We need a hydraulic guillotine shear for steel plate, for fabricators and steel stockholders who now send their plate out to be cut or burn it by hand. Think 60 machines a year. It has to cut mild steel up to 8 mm thick at 450 MPa tensile strength, right across a standard 2500 mm sheet, at eight full-length cuts a minute or better in the thickest plate. The same machine will cut 2 mm sheet the next hour. The edge must stay clean, narrow strips shouldn't come off like corkscrews, and changing over mustn't need spanners. Strips run from 40 to 700 mm wide, to a size the operator keys in.

One person loads it, with sheets up to 200 kg, so the plate should lie between 750 and 900 mm off the floor and slide easily. Full sheets hang out in front on the support arms we already sell. Each arm needs two M12 threads, 110 mm apart, front to back. The halls are dusty with mill scale. Customers have 400 V three-phase fused at 50 A, and M24 floor anchors. The machine must stand within 4.0 m wide, 2.0 m deep and 2.5 m high, and our crane lifts 10 t. Inspectors will measure the guarding against ISO 13857 at the front and ISO 13855 at the rear, so tell me honestly where we stand on both.

We're a welding and machining shop with a portal mill. At this number I won't pay for casting patterns or press tools, and two fitters put each machine together.

The designer's answer:

**What 8 mm across 2500 mm asks for**

A level blade would shear the whole length at once: 8 × 2500 × 360 MPa (0.8 of the tensile strength) = 7.2 MN. A sloping blade cuts only a short triangle at a time, with an area of t²/(2 tan rake). At 2° that is 64/0.0698 = 916 mm², or 330 kN. This is the main load case, and it walks from the left end to the right, so each end of the machine must carry nearly all of it.

Slope twists narrow strips, so thin sheet wants little of it. A fixed 0.5° would need 1,320 kN in 8 mm plate, four times as much. A fixed 2° would twist every thin strip. The rake therefore varies from 0.5 to 3°. The blade gap must vary too, from about 0.1 mm for 2 mm sheet to 0.8 mm for 8 mm plate.

**Two cylinders that share one stream of oil**

Because the load walks, two cylinders side by side would each need the full bore. At 42 mm/s they would take about 114 l/min at 18 MPa, which is 34 kW of oil power. A 50 A supply gives 34.6 kVA before any losses. Halving the speed makes the down stroke alone about 6 s, and eight cuts a minute allow 7.5 s for the whole cycle.

I put them in series. The right (master) piston is 170 mm with an 80 mm rod, and the oil beneath it drives the left (slave) piston of 150 mm. Since 170² − 80² = 150², both travel alike with no servo valves. A 40 ml pump at 1460 rpm gives 58 l/min and 43 mm/s. Adding or bleeding oil in the link between them changes the rake, and a position sensor at each rod measures it.

The price is pressure. With the cut at the left end, the link reaches 18 × (170/150)² = 23.1 MPa. The master's gland has to hold that, so it carries a back-up ring behind its O-ring, and the slave's gland is built alike.

The master pushes 409 kN at 18 MPa. Beam and gauge add about 17 kN by weight, and the accumulator that lifts them takes up to 71 kN, which leaves about 355 kN.

**A beam on rollers, not on a pivot**

A swinging beam is simpler to guide. With a pivot 1,000 mm behind the edge and ±85 mm of travel, though, the edge would wander 85²/2000 = 3.6 mm, against a gap of tenths. So the beam slides straight, between rear rollers and sprung front rollers on hardened liners.

The upper rear rollers sit on eccentrics with 3 mm of throw. The beam rocks about the lower rollers, so the cutting edge moves only 3 × 100/605 = 0.5 mm for a full throw. One handle turns both eccentrics through 26:74 gears, and 330° between stops opens the gap from 0.1 to 0.8 mm. A hand lever locks it.

The beam's main plate is 60 mm thick and 615 mm deep at mid-length. A central cut bends it with 330 kN × 2390/4 = 197 kN m, under 60 MPa on that plate alone, and bends it by under 0.5 mm. Without its raised crest it would be 445 mm deep there and bend by 1.0 mm. Deck and sloping back close it to a triangle against twist. The rods hold it through spherical bearings, in blocks that float ±2 mm, since tilting shortens the distance between the eyes by 0.8 mm.

**Frame, table and clamping**

Two 50 mm side plates carry everything. Behind the throat each is 1,165 mm deep, so a full 330 kN at one end makes about 24 MPa there. The main web under the table is 50 × 660 mm, and a central cut stresses it to 66 MPa on its own.

Twelve hold-downs with 40 mm rams clamp the plate with 22.6 kN each at full pressure, less the pull of a return spring. A sequence valve keeps the beam waiting until the oil reaches 6 MPa, so the plate is gripped before the blade lands.

The blades are 2600 × 80 × 20 mm in hardened D2 tool steel, countersunk on both faces so that all four edges serve. Ten ball units carry the plate at 810 mm. Pads at both ends of the table take the support arms.

**A gauge that leaves room for the offcut**

A gauge standing on the floor would block the chute, so the stop bar hangs under the beam on two ball screws and travels from 30 to 780 mm. Each screw runs under an inverted channel, out of falling scale.

Hanging there, the bar tilts with the rake. At 0.5° its right end sinks 64 mm, and its plain top edge would drop below the plate. Four fingers, 35 mm high, still catch it.

**How it is made**

With no patterns or press tools, frame and beam are mostly flame-cut S235 plate. The frame is welded, stress relieved, then bored and milled in one set-up, so seats and roller bores agree whatever the welds did. Faces to be machined start from thicker plate. Cylinder barrels, flanges and clevis cheeks are S355. Rods and glands are turned from C45, and pins and eccentrics from 42CrMo4. Rollers and liners are hardened 100Cr6, ground. Console and cabinet are folded sheet.

Pump, motors, valves, accumulator, ball screws, bearings, seals, light curtain and switchgear are bought. The tank, about 260 l at its sight glass, is welded in high between the side plates, which are its ends.

**Building it with two fitters**

1. Weld and machine the frame, then fit the lower blade and front rollers.
2. Bring the beam in from the rear and lift it.
3. Push it 4 mm forward against the disc springs. These press 9.3 kN at each end, more than two people can push, so a jack screw at each side does it while the rear rollers go in, the upper ones with their eccentrics.
4. Lower the cylinders through their seats and pin the rod eyes.
5. Fit the handle, then hold-downs and gauge.
6. Fit pipes, power unit and accumulator.
7. Fit console, cabinet, guards, trays and chute; then wire, fill and flush.

**Verdict on each target**

- 8 mm at 450 MPa over 2500 mm: not shown yet at 2°, 355 kN against 330 on paper. Valve losses and friction come out of that 7%, and plate 0.3 mm over size takes all of it, so the full cut is to be tested. If it stalls, the rake must go to 3°, which asks for 220 kN but leaves only about eight cuts a minute. A smaller rake needs thinner plate.
- Eight cuts a minute: to be tested. About 3.0 s down, 2.1 s up at an estimated 60 mm/s and 0.4 s to clamp give some 11.
- Clean edge from 2 to 8 mm: the gap range is met; the edge is to be tested.
- Strips without twist: 0.5° is available; to be tested.
- Changeover without spanners: met, by handle, lever and buttons.
- Strips of 40 to 700 mm: the travel is met, 30 to 780. The size can't be keyed in yet: the console shows the gauge's position but has no keypad in the model, and needs one before release. Nothing carries the sheet behind the blade, and 2 mm sheet droops about 33 mm over 700, so the size of wide, thin strips is to be tested.
- Plate height: met, 810 mm.
- 200 kg sheet: not shown. It needs the support arms fitted, since a wide sheet's centre lies in front of the table. There are ten ball units of 55 kg each, but a stiff plate can rest on three, at 67 kg each. Either the arms' share must be worked out or stronger units chosen. The effort to slide it is to be tested.
- Support arms: met, two M12 threads 110 mm apart on each side.
- Mill scale: wipers and covers are fitted; their life is to be tested.
- Space: to be checked with the rear fence. Without it and the support arms, the machine takes 3390 × 1710 × 2250 mm.
- Crane: met, about 8 t with oil, to be weighed.
- Supply: met when running, about 31 A at the motors' ratings and 38 A for the 2 s of a rated cut. The pump motor starts direct on line, so its start on a 50 A fuse is to be tested.
- Anchors: met, 26 mm holes for M24.
- ISO 13857 at the front: missed. The lowest guard bar leaves 118 mm above the plate's plane, and both ends beside the blades are open, so a hand passes. The bars themselves stand 25 mm apart, and the top one 37 mm from the front panel, with the hold-downs about 90 mm behind them; a long slot more than 20 mm wide asks for 850. Before release, every machine needs a fixed finger plate, closer guarding from there up to the front panel, and closed ends, set out to ISO 13857. The table behind the ball trays lies 80 mm under the plate's plane and must be filled in across its whole width, or a hand passes beneath the finger plate. Bowed plate may catch on the finger plate. Still to be worked out are the finger plate's height and distance, a clear view of the cut line, spanner room at the lower blade's adjusting bolts, and another way for the pedal's lead, which comes in through the open left end.
- ISO 13855 at the rear: missed. A light curtain closes the rear, but the belt guard moves with the beam only 65 mm inside it. Before release, every machine needs a rear fence, its gate locked until beam and gauge stand still. It has to fit in the 290 mm left of the 2.0 m depth, and clearing strips will take longer. The model still lacks this fence and its locked gate, as well as the finger plate, closer guarding, closed ends and filled-in table needed at the front.
- 60 a year without patterns or press tools: no part needs either. The number itself isn't shown; the hours on the portal mill and for two fitters have to be worked out.

Other trade-offs are mine too. The stop bar does not swing up out of the way. The shadow wire that marks the cut line comes off before the blades are turned. There is no oil cooler, so the tank's temperature in steady work needs measuring. The lower roller pins work hard: a quarter of the cut force, 82 kN on one roller, bends its 50 mm pin to about 236 MPa before the fillet's own concentration, and 390 MPa with it. That comes back at every full cut, so the pin's fatigue life must be calculated before release, and the pin thickened if it falls short.

design.py (build123d, millimetres) builds the pieces and their assembly, and ends with product, the parts list, where each made piece names the folder of its shop programs. Part 1 of 8:

FILE: design.py
"""Hydraulic guillotine plate shear, 8 x 2500 mm, with variable rake.

x runs along the blades, y to the rear and z up. The cut line is y = 0 and the floor z = 0.
The beam stands at the top of its stroke, at 2 degrees of rake and the smallest blade gap.
"""
import math
from functools import cache

from build123d import *


X, Y, Z = Vector(1, 0, 0), Vector(0, 1, 0), Vector(0, 0, 1)
SIDES = (-1, 1)  # left, right


def row(count, pitch, middle=0):
    """Evenly spaced places about a middle."""
    return [middle + pitch * (k - (count - 1) / 2) for k in range(count)]


def ring(count, circle, start=0, centre=(0, 0)):
    """Evenly spaced places on a pitch circle."""
    turns = [math.radians(start + 360 * k / count) for k in range(count)]
    return [(centre[0] + circle / 2 * math.cos(t), centre[1] + circle / 2 * math.sin(t)) for t in turns]


def corners(a, b, centre=(0, 0)):
    """The four places at plus and minus a and b from a centre."""
    return [(centre[0] + i * a, centre[1] + j * b) for i in SIDES for j in SIDES]


# ---- Frame
OUTER, SIDE_T, TOP, REAR = 1500, 50, 1790, 1200  # half width over the side plates, their thickness, height and rear edge
INNER = OUTER - SIDE_T
TOE_Y, KNEE_Y, KNEE_Z = -280, -388, 560  # front edge of the side plates under the table
THROAT_Y, THROAT_TOP, JAW_Y = 35, 855, -33
PANEL_FRONT, PANEL_T, PANEL_LOW = -145, 45, 1035
PANEL_BACK = PANEL_FRONT + PANEL_T
PEEP, PEEP_D = (110, 1515), 58  # the thrust shoes are greased through this hole
TOW, TOW_D = (410, 50), 45
FOOT_L, FOOT_W, FOOT_T, FOOT_YS, ANCHOR_D, ANCHOR_IN = 180, 70, 40, (-135, 1108), 26, 32  # for M24 anchors
LUG_T, LUG_YS, LUG_R, LUG_HOLE, LUG_STEM, LUG_H = 30, (-100, 455), 60, 46, 52, 195
SEAT_T, SEAT_IN, SEAT_BACK, SEAT_GUSSET_T = 60, 980, 360, 60  # cylinder seats
SEAT_RIB_Y, SEAT_RIB_W, SEAT_RIB_H = 260, 110, 90  # the gap gear turns 11 under the rib
SEAT_GUSSET = ((280, 130), (40, 330))  # its two knees: from the front panel, and under the seat
JACK_X, JACK_Y, JACK_Z, JACK_LUG, JACK_PARKED = 1400, 305, 1315, (75, 40, 50), 215  # screws that push the beam off its rear rollers for fitting
TIE_Y, TIE_H, TIE_W, TIE_T = 1140, 120, 55, 8  # rear top beam
PANEL_PLUG = (-982, 1052)
LOW_CAP_TAP, ECC_CAP_TAP, HANDLE_TAP, WAY_TAP, CURTAIN_TAP, CAB_TAP = 24, 16, 20, 14, 12, 18  # thread depths in the side plates
GUARD_TAP, CONSOLE_TAP, STRIP_TAP, PRESS_TAP = 19, 14, 12, 23  # thread depths in the front panel
WELD_SNIPE = 20  # a rib's corner is cut off to clear the seam that it crosses
EDGE_BREAK = 0.4  # on cut edges that a hand meets, milled or dressed by hand before the coat

# ---- Bed and table
TABLE_FRONT, TABLE_END_Y, TABLE_TOP, TABLE_T = -510, -27, 730, 50
TABLE_LOW = TABLE_TOP - TABLE_T
WEB_BACK, WEB_T, WEB_LOW, CHUTE_TAP = -10, 50, 20, 20  # main web
APRON_T, APRON_R = 20, 35
APRON_TOP, APRON_CREASE, APRON_LOW = (-378, 671.7), (-158, 190), (-195, 25)
WINDOW_W, WINDOW_H, WINDOW_R, WINDOW_DOWN, WINDOW_XS = 330, 205, 6, 152, row(4, 680)  # measured down the slope
BED_RIB_T, BED_RIB_XS, SHELF_Z, SHELF_T = 20, row(3, 680), 330, 16
PAD_T, PAD_L, PAD_MID_W, PAD_IN, PAD_OUT, PAD_RAMP = 12, 240, 300, 1095, 1260, 40  # seats of the front arms
PAD_TOP = TABLE_TOP + PAD_T
PAD_RELIEF = (14, 10)  # diameter and depth of the room in the table for the pads' taps and screws
ARM_BOLT_X, ARM_BOLT_YS, ARM_BOLT_UP = 1208, (-436, -326), 23
TRAY_X, TRAY_L, TRAY_Y, TRAY_W, TRAY_TOP, TRAY_T, TRAY_R = 622, 1046, -392, 226, 800, 5, 5
TRAY_H, TRAY_SCREW, TRAY_HOLE = TRAY_TOP - PAD_TOP, 495, 19
POST_D, POST_WALL = 25, 7
BALL_PLACES = [(x, 64 if k % 2 == 0 else -60) for k, x in enumerate(row(5, 206))]
BALL_FLANGE, BALL_BODY, BALL_D, BALL_SCREWS = 70, 42, 25, 56
CHUTE_L, CHUTE_T, CHUTE_R, CHUTE_TOP, CHUTE_SLOPE, CHUTE_LIP, CHUTE_XS = 2 * INNER - 10, 4, 6, 520, 30, 60, row(6, 540)

# ---- Blades
BLADE_L, BLADE_H, BLADE_T, BLADE_XS = 2600, 80, 20, row(13, 204)  # four cutting edges
UPPER_BLADE_XS = [-1160, -984, *row(7, 256), 984, 1160]  # midway between the hold-downs, where a key reaches them
WORK_Z = TABLE_TOP + BLADE_H
BLADE_SCREW_Z = TABLE_TOP + BLADE_H / 2
HOLDER_FRONT, LIP_FRONT, LIP_T, LIP_LEAD = -56, -104, 13, 8
STRIP_FRONT, STRIP_T, STRIP_H, STRIP_HOLE = -95, 35, BLADE_H - LIP_T, 38
LEDGE_Y, LEDGE_L, LEDGE_R = -2, BLADE_L - 20, 12  # the table reaches on under the lower blade
BLADE_SUNK = 1.5  # the screws' heads lie this far under the faces that pass each other, which leaves 1 for regrinding
HOLDER_SCREWS = [(x, (HOLDER_FRONT - BLADE_T) / 2) for x in sorted(s * x for x in (70, *row(3, 204, 510), 846, 1122) for s in SIDES)]  # beside the hold-downs' feet
HOLDER_HOLE, HOLDER_BORE, HOLDER_SUNK, HOLDER_TAP = 14.5, 20, 13, 26  # play to even out the gap
ADJUST_Z, ADJUST_HEAD = 765, -126
PUSH_XS = [s * x for x in row(6, 204, 561) for s in SIDES]
PULL_XS = [s * x for x in row(6, 204, 663) for s in SIDES]
GAP, OPENING, RAKE = 0.1, 30, 2  # smallest gap, daylight at the left end, degrees
STROKE, RAKE_UP, RAKE_DOWN = 175, 42, 63  # the right rod's offset gives 3 and 0.5 degrees
EDGE = Pos(-BLADE_L / 2, GAP, WORK_Z + OPENING) * Rot(0, -RAKE, 0)  # left end of the upper cutting edge

# ---- Finger guard
GUARD_X, GUARD_T, GUARD_FRONT, GUARD_NECK, GUARD_LOW, GUARD_TOP = 1486, 20, -203, -176, 912, 1095
BAR_D, BAR_Y, BAR_ZS = 16, -187, row(3, 41, 977)
RAIL_D, RAIL_Y, RAIL_Z = 12, -160, 1085  # the thinner top bar
GUARD_SCREW_ZS, GUARD_GRIP, BAR_TAP = (1047, 1067), 20, 18

# ---- Hold-downs
CLAMP_XS = [-1248, -1072, *row(8, 256), 1072, 1248]
CLAMP_Y, CLAMP_FOOT_Z, CLAMP_FOOT_D, CLAMP_FOOT_H = -62, 846, 66, 34
CLAMP_STROKE = CLAMP_FOOT_Z - WORK_Z
CLAMP_BORE, CLAMP_NECK, CLAMP_RAM_L, CLAMP_INLET, CLAMP_RING = 40, 52, 100, 8, (15, 21.5, 2)
CLAMP_SEAT_D, CLAMP_SEAT_L, CLAMP_CREST, CLAMP_RELIEF_D, CLAMP_RUNOUT, CLAMP_ROOT_W = 55.9, 31, 60, 55, 12, 4.7  # the spring's seats
CUP_GROOVE = (CLAMP_BORE - 8, 12, 5)  # diameter, and its flanks under the ram's top
CLAMP_FLANGE, CLAMP_CORNER, CLAMP_SCREWS = (100, 74, 22), 12, corners(38, 26)
CLAMP_BARREL_L = PANEL_LOW - CLAMP_FOOT_Z - CLAMP_FOOT_H - CLAMP_SEAT_L
COIL_WIRE, COIL_D, COIL_PITCH, COIL_L = 8, 64, 10, 132
GALLERY_L, GALLERY_W, GALLERY_H, GALLERY_D = 2610, 80, 80, 14  # hold-down seat
GALLERY_INLET, CLAMP_TAP = 11, 22

# ---- Cut line: the lamps shine down between hold-down seat and beam. A row of LEDs 2 wide, 440 above the wire, gives a shadow 1.3 wide with a core of 0.7
LAMP_XS, LAMP_Y, LAMP_Z = row(2, 1320), -28, 1370
LAMP_L, LAMP_W, LAMP_H = 1200, 20, 14
LAMP_LUG_W, LAMP_LUG_L, LAMP_LUG_T, LAMP_SCREW_Y = 25, 40, 3, -28
LAMP_SCREWS = [(x, LAMP_SCREW_Y) for x in row(2, 400)]  # they are reached from above, between the cylinder seats
LAMP_BRACKET_L, LAMP_BRACKET_T, LAMP_BRACKET_TAP = 56, 12, (0, LAMP_Y + LAMP_SCREW_Y - PANEL_BACK, 0)
SHADOW_Z, SHADOW_D, SHADOW_STUD_L = 930, 1, 45
SHADOW_Y = LAMP_Y * (SHADOW_Z - WORK_Z) / (LAMP_Z - WORK_Z)  # on the line from the lamps to the lower blade's edge
SHADOW_POST_T, SHADOW_POST_HEAD, SHADOW_POST_LEG, SHADOW_POST_BACK = 5, (-86, 18), (-32, -12), -2.5  # head: front and height; leg: front at its root and tip
SHADOW_SCREW_Z, SHADOW_SHIFT, SHADOW_TAP = 1046, 6, 12  # the posts shift in slots, to bring the shadow onto the edge
SHADOW_SCREWS = [(y, SHADOW_SCREW_Z) for y in row(2, 18, -66)]

# ---- Blade beam
BEAM_HALF, BEAM_FRONT, BEAM_T, BEAM_TOP, BLADE_PROUD = 1335, 3, 60, 1350, 20
BEAM_BACK = BEAM_FRONT + BEAM_T
CREST_TOP, CREST_HALF, CREST_FOOT, CREST_R = 1520, 600, 920, 100  # the main plate is deeper between the rods
DECK_Z, DECK_T, DECK_BACK, SLOPE_TOP, SLOPE_T = 1070, 30, 520, 1300, 20
SLOPE_FOOT, SLOPE_LAND, BEAM_VENTS, BEAM_VENT_D = DECK_BACK - 20, 4, [(x, 200) for x in row(3, 800)], 60
BEAM_RIB_T, BEAM_RIB_XS, KNEE_XS = 20, (-1255, -1135, -400, 400, 1135, 1255), (-1100, -400, 0, 400, 1100)
BEAM_KNEE = (140, 120, 20, 15)  # length, height, toe and snipe
END_LOW, END_TOP, END_WAIST, END_SHOULDER = 897, 1710, (130, 1140), 1300  # outline of the left end plate
END_HEEL, END_BELLY, END_BELLY_ZS, END_TAPER, END_R = (0, 920), -45, (955, 1160), 40, 20  # the heel passes the table's end at over 25
END_T, END_DROP = 90, {-1: 0, 1: RAKE_UP}  # both end plates are level at the largest rake
WELD_LAND = (9, 4)  # width and height of the strip left beside the lower liner's seat, which carries the rear weld to the main plate
GUIDE_X, LINER_L, LINER_W, LINER_T, LINER_SCREWS = 1385, 200, 80, 10, corners(29, 70)
OIL_FILM, LINER_SUNK, LINER_TAP = 0.02, 0.5, 13
ROD_X, ROD_Y, EYE_Z = 1195, 85, 1515
CHEEK_W, CHEEK_T, CHEEK_YS, SADDLE_T, SADDLE_BACK = 170, 40, (6, 131), 50, 175
GUSSET_DX, GUSSET_T, GUSSET_TOE = 60, 30, SADDLE_BACK + 20
WRIST_D, WRIST_HEAD, WRIST_HEAD_T, WRIST_SCREWS, WRIST_TAP = 70, 104, 10, ring(3, 88, 90), 18
WRIST_L, WRIST_EYE = CHEEK_YS[1] + CHEEK_T - CHEEK_YS[0], CHEEK_YS[1] + CHEEK_T - ROD_Y
SHOE_Y, SHOE_D, SHOE_SPIGOT, SHOE_PLAY, SHOE_SEAT, SHOE_IN = 47, 50, 30, 0.2, 25, 20
SHOE_BALL, SHOE_CENTRE, SHOE_POCKET, SOCKET_D, SOCKET_H = 30, 33, (16, 1), 56, 14  # the shoe's ball back and grease pocket, and its socket
GREASE_D, NIPPLE_TAP = 5, 8  # grease drillings, and the depth of a nipple's M6 thread
WAY_T, WAY_W, WAY_L, WAY_Z = 5, 60, 320, 1440  # the ways' last grind is taken to suit the welded frame's measured width
WAY_SCREWS = corners(20, 145)

# ---- Guide rollers and blade gap
LOW_ROLLER, LOW_ROLLER_D, LOW_PIN_D, LOW_SHANK_D = (67, 910), 80, 50, 70
LOW_PIN_R = 5  # at the pin's shoulder, beyond the bush's end: 82 kN on one roller make 390 MPa there
LOW_CAP_D, LOW_CAP_T, LOW_CAP_SCREWS = 128, 25, ring(6, 96, -10)
ROLLER_X, ROLLER_W, LOW_BUSH_D, UP_BUSH_D = 1365, 65, 60, 75
BUSH_PRESS = 0.06  # the bushes' oversize in their H7 seats; they come with bores (E6) as much larger, which close to size when pressed in
CLIP_D, CLIP_AT = 47, (ROLLER_X - 2.35 - OUTER, ROLLER_X - 0.2 - OUTER)  # groove for DIN 471 50
ECC, THROW, UP_ROLLER_D, ECC_D, JOURNAL_D, JOURNAL_SEAT = (265, 1515), 3, 130, 62, 70, 80
ECC_CAP_D, ECC_CAP_T, ECC_CAP_SCREWS = 118, 30, ring(4, 100, 45)
ECC_END, GEAR_SEAT_D, CROSS_D, CROSS_BORE, CROSS_HALF, CROSS_PIN_X = 1521, 50, 60, 36, 1295, 1265
SHIM, END_PLAY = (56, 69.8, 3), 0.3  # each cap takes 0 to 6 of shims, to suit a frame that is up to 6 off its width
ECC_BUSH_L, ECC_CAP_RECESS = ECC_END + SHIM[2] - INNER, ECC_END + END_PLAY + SHIM[2] - OUTER
CROSS_WALL, CROSS_SPIGOT, CROSS_PIN_D, GEAR_HUB_D, ECC_CAP_SUNK = 13, 60, 10, 80, 8
GEAR_KEY, HUB_KEY = (14, 5.5, 3.8), (10, 5, 3.3)  # DIN 6885: width, depth in the shaft, depth in the hub
GEAR_KEY_AT, CAM_ENDS = (CROSS_HALF + 8, CROSS_HALF + 58), (ROLLER_X - 0.5, ROLLER_X + ROLLER_W + 0.5)
MODULE, GEAR_TEETH, PINION_TEETH, GEAR_W, BACKLASH = 3, 74, 26, 30, 0.15
HANDLE = (ECC[0], ECC[1] - MODULE * (GEAR_TEETH + PINION_TEETH) / 2)
HANDLE_FLANGE_D, HANDLE_FLANGE_T, HANDLE_SLEEVE_D, HANDLE_SHAFT_D, HANDLE_SCREWS = 155, 30, 60, 35, ring(4, 128, 45)
HANDLE_BUSH_D, HANDLE_BUSH_L, HANDLE_BORE, HANDLE_SUNK = 44, 40, 38, 11
DIAL_D, DIAL_T, DIAL_TICKS, DIAL_STEP, HUB_D, HUB_L, HUB_RECESS = 100, 12, 15, 0.05, 70, 48, 14  # a tick for each 0.05 of gap
HANDLE_TURN, DOWEL_AT, DOWEL_D, DOWEL_L, DOWEL_IN, RACE_W, RACE_DEPTH = 330, 41, 8, 20, 14.5, 8.4, 6  # a pin in a groove under the dial ends the turn
GAP_THROW = THROW * (LOW_ROLLER[1] - WORK_Z) / (ECC[1] - LOW_ROLLER[1])  # at the cutting edge
# The throws swing up over their shafts: the rollers' drag in the down stroke then opposes the cut's thrust, and spares the lock
TICK_TURNS = [math.degrees(math.acos(1 - k * DIAL_STEP / GAP_THROW)) * GEAR_TEETH / PINION_TEETH for k in range(DIAL_TICKS)]
TICK, INDEX_MARK, TICK_DEPTH = (DIAL_D / 2 - 8, DIAL_D / 2 + 1), (DIAL_D / 2 + 2, DIAL_D / 2 + 14), 0.5
SPOKE_D, SPOKE_L, SPOKE_ROOT, SPOKE_CONE, SPOKE_TURN, SPOKE_AT = 18, 240, 33, 16, 52, 21
SPOKE_STUD, SPOKE_FACE, LOCK_STUD, LOCK_TAP = 13, SPOKE_D + 1, 26, 28
LOCK_D, LOCK_H, LEVER_D, LEVER_L, LEVER_AT, LEVER_TURN, LOCK_TURN = 34, 29, 10, 95, 20, -33, 60
PRESS_Z, PRESS_ROLLER_D, PRESS_ROLLER_W, PRESS_PIN_D, PRESS_BORE = 1260, 62, 25, 25, 82  # front rollers
PRESS_BLOCK, PRESS_SCREWS, STACK_L = (108, 140, 82), corners(38, 55), 26
PRESS_SLOT, PRESS_SUNK, PRESS_PIN_L = (PRESS_PIN_D + 0.2, 28, 5), 11, 100
PRESS_Y = BEAM_FRONT - PRESS_ROLLER_D / 2
LOW_FACE, UP_FACE = LOW_ROLLER[0] - LOW_ROLLER_D / 2, ECC[0] + THROW - UP_ROLLER_D / 2
LINERS = [(LOW_FACE, 997, 1), (UP_FACE, 1605, 1), (BEAM_FRONT, PRESS_Z + 85, -1)]  # face, middle height on the left, the way it looks

# ---- Main cylinders, in series: 170^2 - 80^2 = 150^2, so both ends travel alike
BARREL_D, BARREL_H, BARREL_CAP = 220, 360, 30
COLLAR_D, COLLAR_H = 240, 16  # the barrel's collar bears up against the flange, so that no weld carries the cut
CAP_R, COLLAR_R = 5, 5  # fillets at the bore's blind end and at the collar's root, which the flange's chamfer clears
FLANGE_W, FLANGE_L, FLANGE_T, FLANGE_CORNER = 290, 370, 43, 35
FLANGE_BORE, COLLAR_SEAT = BARREL_D + 1, COLLAR_D + 0.2
FLANGE_SCREWS = corners(57, 155) + corners(118, 102)
FLANGE_EYES = [(0, y) for y in row(2, 310)]  # M16, for the eye bolts that the cylinder is lifted by
BORE, ROD_D = {-1: 150, 1: 170}, {-1: 100, 1: 80}  # slave on the left, master on the right
PORT_HIGH, PORT_LOW, PORT_FLAT = 316, 65, 106  # above the seat, and the spot face from the axis
BLEED_Y, BLEED_D = 60, 5  # the air is let out through each cap
PISTON_H, PISTON_BOSS, PISTON_THREAD, EYE_THREAD, FINE_PITCH = 52, 28, 56, 36, 2
PISTON_HOLE, PISTON_STUD, EYE_STUD, PISTON_SET_AT, YOKE_SET_AT = 54, 48, 55, 10, 125
NOTCH_R = 1  # in the reliefs of rods and wrist pins, as DIN 76
SPANNER_D, SPANNER_DEPTH, GLAND_PINS, PISTON_PINS = 12, 14, ring(4, 160, 45), ring(2, 118, 90)  # holes for pin spanners
GLAND_D, GLAND_HEAD, GLAND_THREAD_L, GLAND_H = 198, 25, 26, 53
PISTON_UP = BARREL_H - BARREL_CAP - PISTON_BOSS - PISTON_H
YOKE_W, YOKE_T, YOKE_UP, YOKE_DOWN, DIE_W, DIE_FLOAT, DIE_RIM, DIE_RIM_T = 180, 59.5, 148, 93, 135, 2, 145, 6
DIE_SCREWS, DIE_CORNER, DIE_TAP = corners(55, 55), 12, 17
YOKE_NECK, YOKE_R = 100, 12
YOKE_HOLES = [(s * x, z) for s in SIDES for x, z in ((75, -81), (55, 100))]  # to screw it down for milling
EYE_OUTER, EYE_OUTER_W, EYE_INNER_W, EYE_SPHERE = 105, 40, 49, 92  # spherical plain bearing GE70ES
EYE_CLEAR, COVER_SPIGOT = EYE_OUTER - 10, EYE_OUTER - 0.2

# ---- Back gauge
STOP_Y, STOP_MIN, STOP_TRAVEL, OVERTRAVEL = 85, 30, 750, 5  # the travel lies between the limit switches, and the buffers beyond them
STOP_L, STOP_TOP, STOP_H, STOP_T, STOP_FLANGE, STOP_FLANGE_T, STOP_RIB_XS = 2500, 850, 115, 15, 190, 12, row(10, 250)
ARM_X, ARM_Z, ARM_FRONT, ARM_BACK, ARM_W, ARM_H, ARM_T, ARM_TOP = 750, 1005, 70, 1025, 160, 65, 8, 50
STOP_KNEE, STOP_RIB_T, STOP_HOLE = (140, 90, 15, 10), 10, 14
FINGER_XS, FINGER_W, FINGER_H, FINGER_R = (235, 505, 965, 1155), 40, 35, 6  # they stop the sheet when a small rake lowers the right end
ARM_PAD_YS, ARM_PAD_SCREW, ARM_PAD, ARM_PAD_HOLE = (160, 470), 100, (250, 60), 19
ARM_SPLIT, GUIDE_ROD_D, SCREW_D, SCREW_LEAD = 35, 35, 25, 5  # screw to the left of the arm's middle, rod to the right
FRONT_BLOCK_T, BACK_BLOCK_T, BLOCK_LOW, BLOCK_SCREW_XS = 30, 40, -45, (-60, 3, 60)
CARRIAGE_AT, CARRIAGE_L, CARRIAGE_SCREW_YS, BUSH_L, WIPER_L = 85, 95, (23, 70), 40, 5
BUFFER_D, FRONT_BUFFER_L, BUFFER_L = 55, 10, 20  # the rear one keeps the ball nut's screws off the block
CARRIAGE_TOP, CARRIAGE_HIP, CARRIAGE_NECK, CARRIAGE_LEG = 37, -40, -70, 70
BEARING_SEAT, NUT_SEAT, BUSH_SEAT = 47, 40, 44  # for 6204, ball nut 25 and bushes 35 x 44
BLOCK_TAP, COVER_TAP, NUT_TAP, CARRIAGE_TAP = 14, 17, 16, 27
FRONT_SEAT, BACK_SEAT = (15, 36), (27.96, 38)  # depth of the bearings' seat, and the bore behind it; the cover nips the rear pair's outer rings
BEARING_W, TAB_T, TAB_SLOT = 14, 1, (4, 1.5)  # the lock nut's tab washer, and its slot's width and depth
NUT_SCREWS = [(25.5 * math.sin(math.radians(a)), s * 25.5 * math.cos(math.radians(a))) for s in SIDES for a in (-45, 0, 45)]  # ball nut 25
COVER_T, COVER_BORE, COVER_SCREWS, ENCODER_SCREWS, ENCODER_SET_AT = 10, 40, corners(23, 23), ring(2, 70, 90), 30
ENCODER_HOLE, LEAD_SLOT, LEAD_SLOT_AT = 84, (70, 14, 7), 105  # in the belt guard's back, for the encoder and its lead
PLATE_Y = ARM_BACK + COVER_T
BELT_PITCH, BELT_W, PULLEY_W, BIG_TEETH, SMALL_TEETH, MOTOR_CENTRES = 5, 15, 23, 48, 24, 224  # HTD 5M
DRIVE_BELT_Y, LINK_BELT_Y, BELT_GUARD_Y = 1053, 1084, 1113
SCREW_XS = [s * ARM_X - ARM_SPLIT for s in SIDES]
GAUGE_MOTOR_X = SCREW_XS[0] + MOTOR_CENTRES
GAUGE_MOTOR_SPIGOT, GAUGE_MOTOR_SCREWS = 80, ring(4, 100, 45)  # IEC 80 B14
TAKE_UP, MOTOR_WINDOW, WASHER_T = 6, (94, 88, 8), 1.6  # the motor's travel in its slots, and the way to its screws
PLATE_END, PLATE_NECK, PLATE_HALF, COVER_L = -37, 120, 65, 140  # motor plate and bearing cover, from the screw's axis
TOOTH_GAP, TOOTH_DEPTH = 3.2, 2.1  # HTD 5M
IDLER, IDLER_D, IDLER_W, IDLER_TRAVEL = (330, 10), 40, 20, (-10, 22)  # it bears on the link belt's back; from the left screw's axis
SPACER_PLACES = [(x, z) for x in (SCREW_XS[0] + 90, SCREW_XS[1] + 75) for z in (-14, 14)]
GAUGE_LIMIT_YS, GAUGE_LIMIT_Z = (STOP_MIN + CARRIAGE_AT, STOP_MIN + STOP_TRAVEL + CARRIAGE_AT + CARRIAGE_L), 5

# ---- Position sensors: one on each seat gusset reads a flag on the rod's yoke over its whole travel
TRACK_Z, TRACK_ENDS, TRACK_W, TRACK_H, TRACK_GAP, TRACK_LEAD_D, TRACK_TAP = 1640, (-220, 55), 30, 41, 3, 20, 13  # heights from its socket
TRACK_SCREWS = [(0, -95), (0, -25)]
FLAG_AT, FLAG_UP, FLAG_W, FLAG_T, FLAG_SCREWS, FLAG_TAP = 78, 32, 56, 8, [(x, 0) for x in row(2, 30)], 11

# ---- Tank and power unit
TANK_FRONT, TANK_BACK, TANK_LOW, TANK_TOP, TANK_T, TANK_R, LID_T = 620, 1190, 1240, 1520, 8, 12, 12
RETURN_D, RETURN_WALL, RETURN_L, RETURN_WAY = 28, 3, 200, 20
BAFFLE_T, BAFFLE_DOWN, BAFFLE_SNIPE, HATCH_T, HATCH_R = 6, 100, 50, 4, 20
HATCHES, HATCH_L, HATCH_W, HATCH_OPENING = ((-1150, 920), (385, 830), (1230, 980)), 360, 260, (300, 200, 30)  # the middle one is beside the strainer
HATCH_SCREWS = [(x, y) for x in row(3, HATCH_L - 200) for y in row(2, HATCH_W - 30)] + [(x, 0) for x in row(2, HATCH_L - 30)]
FILLER, DRAIN, LEVEL, BAFFLE_X = (-850, 1060), (300, 1150), (-400, 1410), 420
MOTOR_RAIL, RAIL_T, RAIL_TAPS, MOTOR_AXIS = (340, 70), 20, row(2, 254), 160  # IEC 160L B35
MOTOR = Vector(-150, 900, TANK_TOP + RAIL_T + MOTOR_AXIS)  # middle of the flange face
MOTOR_FEET, MOTOR_FLANGE_SCREWS = corners(127, 127, (-235, 0)), ring(4, 300, 45)
BELL_L, HUB_SET_AT, PUMP_PORT_AT, PUMP_HALF, PUMP_SCREWS = 175, 15, 95, 65, ring(2, 146)  # SAE B
SUCTION_X = MOTOR.X + BELL_L + PUMP_PORT_AT
SUCTION_D, SUCTION_L, SUCTION_HOLE = 41.91, 270, 100  # G1 1/4
SUCTION_TUBE, SUCTION_WALL, SUCTION_THREAD, SUCTION_PITCH = 42.4, 4, 22, 2.309
MANIFOLD_PAD_T, GASKET_T, GASKET_SET = 20, 2, 1.6  # the screws squeeze the gaskets by a fifth
MANIFOLD = Vector(955, 720, TANK_TOP + MANIFOLD_PAD_T + GASKET_SET)  # under port A of the main valve
MANIFOLD_XS, MANIFOLD_W, MANIFOLD_H = (-192, 292), 150, 120
MANIFOLD_SCREWS, MANIFOLD_EYE, EYE_BOLT_L = corners(204, 59, (74, 0)), (85, 52), 17
NG10_SCREWS, NG10_TAP, NG10_RECESS = corners(27, 23, (10.3, -1.6)), 13, (16, 1.5)  # ISO 4401 size 05, with O-rings 12 x 2
NG10_PORTS = {"P": (10.3, 15.1), "A": (0, 0), "B": (20.6, 0), "T": (-13.5, -11.1), "T1": (34.1, -11.1)}
CAVITY_10, CAVITY_08 = ((22.23, 15.5), (20.5, 25), (15.87, 34)), ((19.05, 13), (17.5, 22), (12.7, 29))  # diameters and depths; 7/8-14 and 3/4-16 UNF
CAVITY_PITCH = {CAVITY_10: 1.814, CAVITY_08: 1.588}
P_LINE, P_INLET_X, RELIEF_X, GAUGE_PORT = (19, 85), -165, -90, (30, 57)
A_LINE, T_LINE, SERVICE_LINE, SEAT_PORT_Z, TANK_PORT_X = (5, 52), (NG10_PORTS["T"][1], 22), (3, 45), 102, 60  # galleries along x: their y and z
SIDE_PORT, SIDE_PORT_D, SIDE_PORT_L = 20, 9, 16  # of a size 10 cavity: under its mouth, and the short neck from its axis
MAKE_UP = (MANIFOLD_XS[0] + SIDE_PORT, -16)  # an upright drilling joins the side ports of the make-up and the sequence valve
POPPETS = {"rake up": (190, SERVICE_LINE[0]), "rake down": (190, -42), "fill": (250, SERVICE_LINE[0])}
RETURNS = [(RELIEF_X, MANIFOLD_W / 2 - SIDE_PORT), POPPETS["rake down"]]
FILTER, FILTER_HOLE, FILTER_D, FILTER_EAR_T, FILTER_SCREWS = (835, 965), 90, 110, 12, ring(2, 126)
FILTER_PORT_Z = MANIFOLD.Z + T_LINE[1] - TANK_TOP
BOTTLE, BOTTLE_D, BOTTLE_H, SAFETY_W, SAFETY_H, SAFETY_PORT_Z = (655, 1000), 219, 660, 90, 70, 45
SAFETY_SCREWS, STRAP_Z, STRAP_SCREW = corners(60, 30), 1760, 125
SAFETY_RING = (31.5, 39.5, 2.3)  # groove round the safety block's tank port, for an O-ring 32 x 3
THROTTLE_D, THROTTLE_L, THROTTLE_SUNK, THROTTLE_TAP = 1.6, 10, 2, 14.5  # M10 orifice in port B: 16 l/min for rake and fill
MANOMETER_Z, GAUGE_TUBE = 2050, 22  # the stand pipe rings at over three times the motor's speed
G14, G12, G34 = 13.16, 20.96, 26.44  # ISO 228 threads
G_PITCH, PORT_DEPTH, PORT_RUNOUT = {G14: 1.337, G12: 1.814, G34: 1.814}, {G14: 14, G12: 14.5, G34: 16.5}, 3
TUBES = {10: (1.5, 25, G14, 19), 15: (2, 40, G12, 27), 22: (2.5, 55, G12, 36), 28: (3, 60, G34, 41)}  # wall, bend radius, stud, nut
FITTING_L, FITTING_SEAT = 40, 28  # 24 degree cone couplings
HOLDING_L, BURST_L = 60, 40  # valves screwed into the barrels' lower ports
RETURN_Y, PIPE_CLAMP_XS = 660, (-550, 150)
PIPE_CLAMP, PIPE_CLAMP_SCREWS, PIPE_PAD_TAP = (30, 50, 18), [(0, y) for y in row(2, 33)], 18  # DIN 3015-1, group 3
PIPE_PAD_H = SAFETY_PORT_Z - PIPE_CLAMP[2]

# ---- Control console
CONSOLE_X, CONSOLE_W, CONSOLE_T = -858, 510, 2
CONSOLE_FRONT, CONSOLE_TOP, CONSOLE_KNEE, CONSOLE_CHIN, CONSOLE_LOW = -280, 1485, 1236, -240, 1158
CONSOLE_SCREWS, CONSOLE_CABLE, CONSOLE_CABLE_D = corners(180, 55, (0, 1364)), (150, 1240), 40
CONSOLE_GLAND_HOLE = 20.5  # for an M20 gland
CONSOLE_STRIP, CONSOLE_WAYS, STRIP_SCREWS = (-40, 1250), 18, [(0, z) for z in row(2, 114)]
FASCIA_X, FASCIA_Z, FASCIA_W, FASCIA_H, TRIM_W, TRIM_T = 6, 1364, 470, 198, 10, 4
FASCIA_SCREWS, FASCIA_WINDOW = corners(215, (FASCIA_H - TRIM_W) / 2), (FASCIA_W - 16, FASCIA_H - 30, 4)
SHEET_R, CLINCH_HOLE, DEVICE_HOLE, GLAND_HOLE, SUPPLY_HOLE = 2, 5.4, 22.5, 16.5, 25.5  # bends in 2 mm; holes for M4 clinch nuts, 22 mm devices, M16 and M25 glands
BUTTON_XS, BUTTON_YS, BUTTON_L = row(5, 51, 98), (34, -39), 42
BUTTONS = {name: [(BUTTON_XS[i], BUTTON_YS[j]) for i, j in places] for name, places in {
    "Emergency stop": [(0, 0)], "Selector": [(1, 0), (4, 1)], "Green button": [(2, 0), (3, 0), (2, 1), (3, 1)],
    "White button": [(0, 1), (1, 1)], "Black button": [(4, 0)]}.items()}
BUTTON_PLACES = [(x, y) for y in BUTTON_YS for x in BUTTON_XS]
COUNTER, COUNTER_CUT = (-135, -6), (92, 68)
PEDAL = Vector(-1010, -440, TRAY_TOP)

# ---- Cabinet on the left side plate, with its own x to the front, y up and z outward
CABINET = Plane((-OUTER, 700, 1120), x_dir=-Y, z_dir=-X).location
CAB_W, CAB_H, CAB_D, CAB_T, CAB_LIP = 600, 800, 230, 2, 25
CAB_SCREWS, CAB_CABLE, CAB_CABLE_D, SUPPLY_GLAND_X, SIDE_GLANDS = corners(266, 365), (220, 345), 60, 200, [(261, 160)]
DOOR_Z, DOOR_D, DOOR_SEAL_T, HINGE_YS, LATCH_X = 231, 10, 12, (-280, 280), 250
LATCH_GRIP = DOOR_Z + DOOR_D - CAB_D + CAB_T
HINGE_AXIS = (-CAB_W / 2 - 7, DOOR_Z - 1.5)
BOARD_W, BOARD_H, BOARD_T, BOARD_Y, BOARD_Z = 500, 680, 3, -25, 16
BOARD_SCREWS, STANDOFF_D = corners(235, 325, (0, BOARD_Y)), 8.7
RAIL_L, RAIL_YS, DUCT_YS, DUCT_L, RISER = 400, (200, 42, -134), (125, -42, -226), 400, (-222, -50)
DUCT_W, DUCT_H, DUCT_T, DUCT_SLOT, DUCT_PITCH = 36, 60, 2, 14, 20
DUCT_CATCH, DUCT_BARB = (DUCT_H - 6, DUCT_H - 3), 0.6
SWITCH_BRACKET_T, SWITCH_BRACKET_W, SWITCH_BRACKET_FOOT, SWITCH_REACH, DOOR_SWITCH_Y, DOOR_SWITCH_L, DOOR_SWITCH_NUT = 3, 50, 55, 35, -150, 50, 25
STUD_L, STUD_COLLAR, STUD_Y, DOOR_STUD_X, WALL_STUD_Z = 16, 2, -330, -225, 160
TRANSFORMER, TRANSFORMER_SCREWS, EARTH_BAR, ISOLATOR = (-100, -305), corners(45, 45), (74, -320), (200, 130)
EARTH_PITCH, EARTH_BAR_L, EARTH_BAR_H, EARTH_WAY_Z, FRAME_STUD_HOLE, REAR_STOP = 13, 200, 12, 7.5, 16, (230, 130)
EARTH_WAYS = row(12, EARTH_PITCH)  # cabinet, eight for the loom, a spare, frame, mains
BOND_X, BOND_Y, BOND_Z = -1310, 530, DECK_Z + DECK_T / 2  # studs on the beam's deck and the side plate
RESET = (300, REAR_STOP[1])  # outside the light curtain, at the corner from which the rear is seen
TRUNK_D, DIAPHRAGM_T = 33, 3  # the bundle that leaves the cabinet, and the grommet's lip round it
FRAME_STUD = (225, -382)  # it is welded to the side plate and stands through the cabinet's back
# A light curtain closes the rear from the floor to the tank, 215 behind the gauge's buffers: 2000 mm/s for the 0.1 s that the gauge takes to stop
CURTAIN, CURTAIN_L, CURTAIN_W, CURTAIN_H, CURTAIN_LEAD_Z = (1180, 625), 1200, 30, 34, 1000
CURTAIN_LUG, CURTAIN_SCREWS = (40, 30, 4), [(-28, z) for z in row(2, 900)]
WAY_PITCH, TERMINAL_H = 5.5, 48
TERMINAL_WAYS = {"Terminal strip": (61, 5), "Power terminals": (4, 10)}  # count and pitch
MODULES = {  # on the rails: width, height, depth, rail and places along it
    "Terminal strip": (math.prod(TERMINAL_WAYS["Terminal strip"]), TERMINAL_H, 46, 0, (13,)), "Power terminals": (math.prod(TERMINAL_WAYS["Power terminals"]), TERMINAL_H, 50, 0, (-160,)),
    "Breaker": (54, 84, 72, 1, (-160, -100)), "Control breaker": (36, 84, 72, 1, (-40,)), "Output breaker": (18, 84, 72, 1, (0,)), "Input breaker": (18, 84, 72, 1, (20,)),
    "Controller": (140, 84, 76, 1, (110,)), "Pump contactor": (55, 110, 120, 2, (-160,)),
    "Overload relay": (55, 90, 110, 2, (-100,)), "Inverter": (68, 110, 128, 2, (-25,)), "Gauge breaker": (45, 90, 84, 2, (45,)),
    "Safety relay": (45, 99, 114, 2, (100,)), "Power supply": (55, 110, 112, 2, (160,))}

# ---- Cable loops: the piece each is welded to, its foot, the way it stands, the way the cables run and their bundle's diameter
LOOP_L, LOOP_H, LOOP_W, LOOP_T, LOOP_FOOT, TRUNK_Z = 44, 21, 25, 2, 44, 1465
LOOPS = {
    "c1": ("Cabinet body-1", (-OUTER - CAB_T, 680, TRUNK_Z - 15), -X, Y, 26),
    **{f"t{k + 1}": ("Tank trough-1", (x, TANK_FRONT, TRUNK_Z), -Y, X, d) for k, (x, d) in enumerate(((-1270, 36), (-1000, 24), (-500, 14), (0, 14), (450, 14), (780, 14), (1040, 12), (1300, 5)))},
    "u1": ("Tank trough-1", (-1180, 720, TANK_LOW), -Z, X, 14), "m1": ("Tank lid-1", (-780, 860, TANK_TOP), Z, Y, 14),
    "g1": ("Seat gusset-1", (-SEAT_IN, 200, 1685), X, Y, 14), "p1": ("Front panel-1", (-900, PANEL_BACK, 1525), Y, Z, 14), "p2": ("Front panel-1", (-900, PANEL_BACK, 1380), Y, Z, 14),
    "r1": ("Left side plate-1", (-INNER, 800, 1170), X, Y, 5), "r2": ("Left side plate-1", (-INNER, 1080, 1090), X, Z, 5),
    "r3": ("Right side plate-1", (INNER, 800, 1170), -X, Y, 5), "r4": ("Right side plate-1", (INNER, 1080, 1090), -X, Z, 5),
    "o1": ("Left side plate-1", (-OUTER, 190, 900), -X, Z, 6), "o2": ("Left side plate-1", (-OUTER, 250, 1280), -X, Z, 6),
    "g2": ("Seat gusset-2", (SEAT_IN, 300, 1630), -X, Y, 5),
    "a1": ("Gauge arm-1", (-ARM_X, 780, ARM_Z + ARM_TOP), Z, Y, 14), "a2": ("Gauge arm-1", (-ARM_X - ARM_W / 2, 660, ARM_Z + 20), -X, Y, 5),
    "a3": ("Gauge arm-1", (-ARM_X - ARM_W / 2, 300, ARM_Z + 20), -X, Y, 5),
    **{f"e{k + 1}": ("Belt guard back-1", (x, PLATE_Y, ARM_Z + 20), -Y, X, 6) for k, x in enumerate(row(3, 400, 100))},
    "c2": ("Cabinet body-1", tuple((CABINET * Pos(CAB_W / 2 - CAB_T, -40, ISOLATOR[1])).position), Y, Z, 15)}

# ---- Standard fasteners: standard, thread, length. Set screws, spokes and the screws on the beam, but for the blade's, are fitted with threadlocker;
# threads that open into the tank, with sealant
FASTENERS = {
    "Lower blade screw": ("ISO10642", 12, 70), "Upper blade screw": ("ISO10642", 12, 45), "Blade nut": ("ISO4032", 12, 0), "Holder screw": ("ISO4762", 12, 90),
    "Push bolt": ("ISO4017", 16, 70), "Pull bolt": ("ISO4017", 16, 90), "Adjusting nut": ("ISO4032", 16, 0),
    "Tray screw": ("ISO7380", 10, 65), "Arm bolt": ("ISO4762", 12, 35), "Ball unit screw": ("ISO7380", 5, 8),
    "Chute screw": ("ISO7380", 10, 20), "Guard screw": ("ISO4762", 8, 35), "Bar screw": ("ISO4017", 6, 35),
    "Panel screw": ("ISO4762", 8, 16), "Hold-down screw": ("ISO4762", 10, 40), "Lamp screw": ("ISO4762", 4, 12),
    "Liner screw": ("ISO10642", 6, 20), "Way screw": ("ISO10642", 5, 16), "Wrist pin screw": ("ISO4762", 8, 25),
    "Roller pin screw": ("ISO4762", 12, 45), "Eccentric cap screw": ("ISO4762", 6, 35), "Handle bearing screw": ("ISO4762", 10, 35),
    "Housing screw": ("ISO4762", 10, 90), "Cylinder screw": ("ISO4762", 20, 90), "Die screw": ("ISO10642", 6, 20),
    "Gauge arm screw": ("ISO4762", 16, 40), "End block screw": ("ISO10642", 8, 20), "Rod set screw": ("ISO4026", 8, 16),
    "Ball nut screw": ("ISO4762", 6, 25), "Stop bar screw": ("ISO4762", 12, 35), "Cover screw": ("ISO10642", 6, 25),
    "Gauge motor screw": ("ISO4762", 6, 25), "Encoder screw": ("ISO4762", 3, 8), "Belt guard screw": ("ISO7380", 6, 12),
    "Hatch screw": ("ISO4017", 8, 16), "Motor bolt": ("ISO4017", 12, 35), "Bell bolt": ("ISO4017", 16, 35),
    "Pump bolt": ("ISO4017", 12, 35), "Manifold screw": ("ISO4762", 10, 140), "Valve screw": ("ISO4762", 6, 40),
    "Safety block screw": ("ISO4762", 10, 25), "Strap bolt": ("ISO4017", 8, 16), "Console screw": ("ISO4762", 6, 12),
    "Fascia screw": ("ISO7380", 4, 12), "Cabinet screw": ("ISO4762", 8, 16), "Board screw": ("ISO4762", 6, 12),
    "Rail screw": ("ISO7380", 4, 6), "Duct screw": ("ISO7380", 4, 6), "Transformer screw": ("ISO4762", 5, 8),
    "Pin set screw": ("ISO4026", 6, 6), "Pulley set screw": ("ISO4026", 5, 6), "Hub set screw": ("ISO4026", 8, 12),
    "Piston set screw": ("ISO4026", 8, 16), "Yoke set screw": ("ISO4026", 8, 12), "Drilling plug": ("ISO4026", 6, 6),
    "Pipe clamp screw": ("ISO4762", 6, 50), "Earth nut": ("ISO4032", 6, 0), "Shadow post screw": ("ISO4762", 5, 16), "Shadow wire nut": ("ISO4032", 3, 0),
    "Jack screw": ("ISO4017", 16, 200), "Jack nut": ("ISO4032", 16, 0), "Filter screw": ("ISO4762", 8, 25), "Idler nut": ("ISO4032", 10, 0),
    "Position sensor screw": ("ISO4762", 6, 70), "Flag screw": ("ISO4762", 5, 16),
    "Encoder set screw": ("ISO4026", 4, 5), "Earth bar screw": ("ISO4762", 5, 16), "Curtain screw": ("ISO4762", 5, 12), "Terminal screw": ("ISO4762", 4, 16)}
PITCH = {3: 0.5, 4: 0.7, 5: 0.8, 6: 1, 8: 1.25, 10: 1.5, 12: 1.75, 16: 2, 20: 2.5}
CLEAR = {3: 3.4, 4: 4.5, 5: 5.5, 6: 6.6, 8: 9, 10: 11, 12: 13.5, 16: 17.5, 20: 22}
CAP_HEAD = {3: 5.5, 4: 7, 5: 8.5, 6: 10, 8: 13, 10: 16, 12: 18, 16: 24, 20: 30}
SOCKET = {3: 2.5, 4: 3, 5: 4, 6: 5, 8: 6, 10: 8, 12: 10, 16: 14, 20: 17}
HEXAGON = {3: (5.5, 2, 2.4), 6: (10, 4, 5.2), 8: (13, 5.3, 6.8), 10: (16, 6.4, 8.4), 12: (18, 7.5, 10.8), 16: (24, 10, 14.8)}  # flats, head, nut
BUTTON_HEAD = {4: (7.6, 2.2), 5: (9.5, 2.75), 6: (10.5, 3.3), 10: (17.5, 5.5)}


# ======== Features
UPRIGHT = (Align.CENTER, Align.CENTER, Align.MIN)
CUT = Mode.SUBTRACT


def toward(at, way, across=None):
    """A place whose z points along way, and its x along across."""
    way = Vector(way).normalized()
    across = across or (Y if abs(way.X) > 0.9 else X - way * way.X)
    return Plane(at, x_dir=across, z_dir=way).location


def outline(plane, points):
    """A closed sketch through points (u, v); a third number rounds that corner."""
    spots, turns = [Vector(*p[:2]) for p in points], []
    for k, p in enumerate(points):
        here = spots[k]
        back, on = (spots[k - 1] - here).normalized(), (spots[(k + 1) % len(spots)] - here).normalized()
        if len(p) == 3:
            half = math.radians(back.get_angle(on)) / 2
            reach = p[2] / math.tan(half)
            turns.append((here + back * reach, here + (back + on).normalized() * (p[2] / math.sin(half) - p[2]), here + on * reach))
        else:
            turns.append((here,))
    with BuildSketch(plane) as sketch:
        with BuildLine():
            for k, turn in enumerate(turns):
                if (turn[0] - turns[k - 1][-1]).length > 1e-6:
                    Line(turns[k - 1][-1], turn[0])
                if len(turn) == 3:
                    ThreePointArc(*turn)
        make_face()
    return sketch.sketch


def folded(points, thickness, radius):
    """The corners of a bent sheet's section: the metal lies to the left of the line through points."""
    spots = [Vector(*p) for p in points]
    ways = [(b - a).normalized() for a, b in zip(spots, spots[1:])]
    near, far = [], []
    for k, spot in enumerate(spots):
        a, b = ways[max(k - 1, 0)], ways[min(k, len(ways) - 1)]
        other = spot + Z.cross(a + b) * (thickness / (1 + a.dot(b)))
        turn = a.cross(b).Z
        radii = ((), ()) if abs(turn) < 1e-9 else ((radius + thickness,), (radius,))[::1 if turn > 0 else -1]
        near.append((spot.X, spot.Y, *radii[0]))
        far.append((other.X, other.Y, *radii[1]))
    return near + far[::-1]


def oblong(width, height, radius=None, centre=(0, 0)):
    """The corners of a rectangle."""
    return [(centre[0] + i * width / 2, centre[1] + j * height / 2, *([radius] if radius else [])) for i, j in ((-1, -1), (1, -1), (1, 1), (-1, 1))]


def along_x(points, start, end, mode=Mode.ADD):
    """Extrudes a section drawn in y and z."""
    extrude(outline(Plane.YZ.offset(min(start, end)), points), abs(end - start), dir=X, mode=mode)

def along_y(points, start, end, mode=Mode.ADD):
    """Extrudes a section drawn in x and z."""
    extrude(outline(Plane.XZ.offset(-start), points), end - start, dir=Y, mode=mode)


def along_z(points, start, end, mode=Mode.ADD):
    """Extrudes a section drawn in x and y."""
    extrude(outline(Plane.XY.offset(start), points), end - start, dir=Z, mode=mode)


def turned(points, mode=Mode.ADD):
    """Revolves a half section (radius, height) about z."""
    revolve(outline(Plane.XZ, points), Axis.Z, mode=mode)


def slab(xs, ys, zs, mode=Mode.ADD):
    """A box between two values on each axis."""
    with Locations(tuple(sum(pair) / 2 for pair in (xs, ys, zs))):
        Box(*(abs(b - a) for a, b in (xs, ys, zs)), mode=mode)


def span(size, middle=0):
    return middle - size / 2, middle + size / 2


def boss(places, way, diameter, length, mode=Mode.ADD):
    with Locations(*[toward(at, way) for at in places]):
        Cylinder(diameter / 2, length, align=UPRIGHT, mode=mode)


def hexagon(flats, start, end, mode=Mode.ADD):
    along_z(ring(6, flats / math.cos(math.pi / 6)), start, end, mode)


def drill(places, way, diameter, depth):
    boss(places, way, diameter, depth, CUT)


def tap(places, way, size, depth, blind=True):
    """Tapped holes, plain at the thread's diameter; the core hole of a blind one runs three pitches on."""
    drill(places, way, size, depth)
    if blind:
        drill(places, way, round(size - PITCH[size] + 0.01, 1), depth + 3 * PITCH[size])


def counterbore(places, way, size, depth, sunk):
    drill(places, way, CLEAR[size], depth)
    drill(places, way, CAP_HEAD[size] + (1 if size < 10 else 2), sunk)


def countersink(places, way, size, depth, sunk=0):
    """For ISO 10642 heads, flush or sunk."""
    drill(places, way, CLEAR[size], depth)
    with Locations(*[toward(at, way) for at in places]):
        Cone(1.12 * size + sunk, size / 2, 0.62 * size + sunk, align=UPRIGHT, mode=CUT)


def port_steps(thread):
    """Diameter and depth of the full thread, and of its core hole."""
    return (thread, PORT_DEPTH[thread]), (round(thread - 1.08 * G_PITCH[thread], 1), PORT_DEPTH[thread] + PORT_RUNOUT)


def port(places, way, thread, passage, depth):
    """An ISO 1179 port and the drilling behind it."""
    for step in (*port_steps(thread), (passage, depth)):
        drill(places, way, *step)


def groove(inner, outer, start, end):
    turned([(inner / 2, start), (outer / 2, start), (outer / 2, end), (inner / 2, end)], CUT)


def round_groove(floor, start, end):
    """On a hardened shaft: the corners of its floor are round."""
    turned([(floor / 2, start, NOTCH_R), (floor / 2 + 2 * NOTCH_R, start), (floor / 2 + 2 * NOTCH_R, end), (floor / 2, end, NOTCH_R)], CUT)


def bore_with_lead_ins(diameter, start, end, lead=1):
    radius = diameter / 2
    turned([(0, start), (radius + lead, start), (radius, start + lead), (radius, end - lead), (radius + lead, end), (0, end)], CUT)


def relief(thread, pitch, shoulder, way, inside=False):
    """A thread's relief at a shoulder, two pitches wide: its floor's diameter, and its two flanks."""
    return round(thread + (0.5 if inside else -1.5 * pitch), 1), sorted((shoulder, shoulder + way * 2 * pitch))


def undercut(thread, pitch, shoulder, way, inside=False):
    floor, flanks = relief(thread, pitch, shoulder, way, inside)
    groove(*((0, floor) if inside else (floor, thread + 1)), *flanks)


def tick(radii, height):
    """An engraved vee along x."""
    with BuildPart() as line:
        along_x([(-TICK_DEPTH, height), (0, height - TICK_DEPTH), (TICK_DEPTH, height)], *radii)
        with Locations(*[(r, 0, height - TICK_DEPTH) for r in radii]):
            Cone(0, TICK_DEPTH, TICK_DEPTH, align=UPRIGHT)
    return line.part


def keyway(bore, width, depth, start, end):
    """A DIN 6885 keyway in a hub, on the +x side."""
    slab((0, bore / 2 + depth), span(width), (start, end), CUT)


def keyseat(shaft, width, depth, start, end):
    """A DIN 6885 key seat in a shaft, on the +x side."""
    along_x(oblong(width, end - start, width / 2, (0, (start + end) / 2)), shaft / 2 - depth, shaft, CUT)


def teeth(count):
    """An involute spur gear's outline, 20 degrees, with a tooth on +x."""
    pitch = MODULE * count / 2
    base, root, tip = pitch * math.cos(math.radians(20)), pitch - 1.25 * MODULE, pitch + MODULE

    def involute(radius):
        angle = math.acos(min(base / radius, 1))
        return math.tan(angle) - angle

    def spot(radius, angle):
        return radius * math.cos(angle), radius * math.sin(angle)

    half = (math.pi * MODULE / 2 - BACKLASH) / (2 * pitch) + involute(pitch)
    radii = [max(base, root) + (tip - max(base, root)) * k / 4 for k in range(5)]
    with BuildSketch() as sketch:
        with BuildLine():
            for k in range(count):
                middle, step = 2 * math.pi * k / count, 2 * math.pi / count
                for s in SIDES:
                    Spline(*[spot(r, middle + s * (half - involute(r))) for r in radii])
                    if base > root:
                        Line(spot(root, middle + s * half), spot(base, middle + s * half))
                ThreePointArc(*[spot(tip, middle + s * (half - involute(tip))) for s in (-1, 0, 1)])
                ThreePointArc(*[spot(root, middle + step / 2 + s * (step / 2 - half + involute(root))) for s in (-1, 0, 1)])
        make_face()
        fillet([corner for corner in sketch.vertices() if abs(math.hypot(corner.X, corner.Y) - root) < 1e-3], 0.44 * MODULE)
    return sketch.sketch


def on_plane(z, places):
    return [(x, y, z) for x, y in places]


def on_side(x, places, centre=(0, 0)):
    return [(x, centre[0] + y, centre[1] + z) for y, z in places]


def on_front(y, places, centre=(0, 0)):
    return [(centre[0] + x, y, centre[1] + z) for x, z in places]


def within(place, points):
    """Points given in a place's own axes, in those of the machine."""
    return [(place * Pos(*p)).position for p in points]


# ======== Frame: flame-cut plate, welded, stress relieved, then bored and milled in one set-up
SIDE_OUTLINE = [(TOE_Y, 0), (REAR, 0), (REAR, TOP), (PANEL_BACK, TOP), (PANEL_BACK, PANEL_LOW), (JAW_Y, PANEL_LOW), (JAW_Y, THROAT_TOP),
                (THROAT_Y, THROAT_TOP, 10), (THROAT_Y, TABLE_LOW, 25), (KNEE_Y, TABLE_LOW), (KNEE_Y, KNEE_Z)]
SIDE_OPENINGS = [(PEEP, PEEP_D), (TOW, TOW_D)]


def side_plate(side):
    """The inner face is x = 0; y and z are the machine's."""
    outside, inward = side * SIDE_T, X * -side
    with BuildPart() as plate:
        along_x(SIDE_OUTLINE, 0, outside)
        for centre, diameter in SIDE_OPENINGS:
            drill(on_side(outside, [centre]), inward, diameter, SIDE_T)
        seam = plate.edges().filter_by_position(Axis.Y, *span(1, PANEL_BACK))
        chamfer(plate.edges().filter_by(Plane.YZ) - seam, EDGE_BREAK)
        for centre, diameter in ((LOW_ROLLER, LOW_SHANK_D), (ECC, JOURNAL_SEAT)):
            drill(on_side(outside, [centre]), inward, diameter, SIDE_T)
        tap(on_side(outside, [(side * y, z) for y, z in LOW_CAP_SCREWS], LOW_ROLLER), inward, 12, LOW_CAP_TAP)
        tap(on_side(outside, ECC_CAP_SCREWS, ECC), inward, 6, ECC_CAP_TAP)
        tap(on_side(0, WAY_SCREWS, (SHOE_Y, WAY_Z)), -inward, 5, WAY_TAP)
        tap(on_side(0, CURTAIN_SCREWS, CURTAIN), -inward, 5, CURTAIN_TAP)
        if side > 0:
            drill(on_side(outside, [HANDLE]), inward, HANDLE_SLEEVE_D, SIDE_T)
            tap(on_side(outside, HANDLE_SCREWS, HANDLE), inward, 10, HANDLE_TAP)
        else:
            on_cabinet = Pos(INNER, 0, 0) * CABINET
            drill(within(on_cabinet, on_plane(0, [CAB_CABLE])), inward, CAB_CABLE_D, SIDE_T)
            tap(within(on_cabinet, on_plane(0, CAB_SCREWS)), inward, 8, CAB_TAP)
    return plate.part


def make_left_side_plate():
    return side_plate(-1)


def make_right_side_plate():
    return side_plate(1)


def make_front_panel():
    with BuildPart() as panel:
        slab(span(2 * OUTER), (0, PANEL_T), (PANEL_LOW, TOP))
        seams = panel.edges().filter_by(Axis.Z).group_by(Axis.Y)[-1]
        chamfer(panel.edges() - seams, EDGE_BREAK)
        tap([(x, 0, z) for x in row(3, GUARD_X) for z in GUARD_SCREW_ZS] + on_front(0, [PANEL_PLUG]), Y, 8, GUARD_TAP)
        tap(on_front(0, CONSOLE_SCREWS, (CONSOLE_X, 0)), Y, 6, CONSOLE_TAP)
        drill(on_front(0, [CONSOLE_CABLE], (CONSOLE_X, 0)), Y, CONSOLE_CABLE_D, PANEL_T)
        tap(on_front(0, STRIP_SCREWS, (CONSOLE_X + CONSOLE_STRIP[0], CONSOLE_STRIP[1])), Y, 4, STRIP_TAP)
        tap([p for s in SIDES for p in on_front(PANEL_T, PRESS_SCREWS, (s * GUIDE_X, PRESS_Z))], -Y, 10, PRESS_TAP)
    return panel.part


def make_hold_down_seat():
    """A gun-drilled gallery feeds all hold-downs."""
    middle = GALLERY_H / 2
    with BuildPart() as seat:
        slab(span(GALLERY_L), (PANEL_BACK - CLAMP_Y, PANEL_BACK - CLAMP_Y + GALLERY_W), (0, GALLERY_H))
        for s in SIDES:
            port([(s * GALLERY_L / 2, 0, middle)], X * -s, G12, GALLERY_D, GALLERY_L / 2)
            tap(on_side(s * GALLERY_L / 2, SHADOW_SCREWS, (-CLAMP_Y, -PANEL_LOW)), X * -s, 5, SHADOW_TAP)
        drill([(x, 0, 0) for x in CLAMP_XS], Z, CLAMP_INLET, middle)
        port([(MANIFOLD.X, 0, GALLERY_H)], -Z, G12, GALLERY_INLET, middle)
        tap([(x + dx, dy, 0) for x in CLAMP_XS for dx, dy in CLAMP_SCREWS], Z, 10, CLAMP_TAP)
    return seat.part
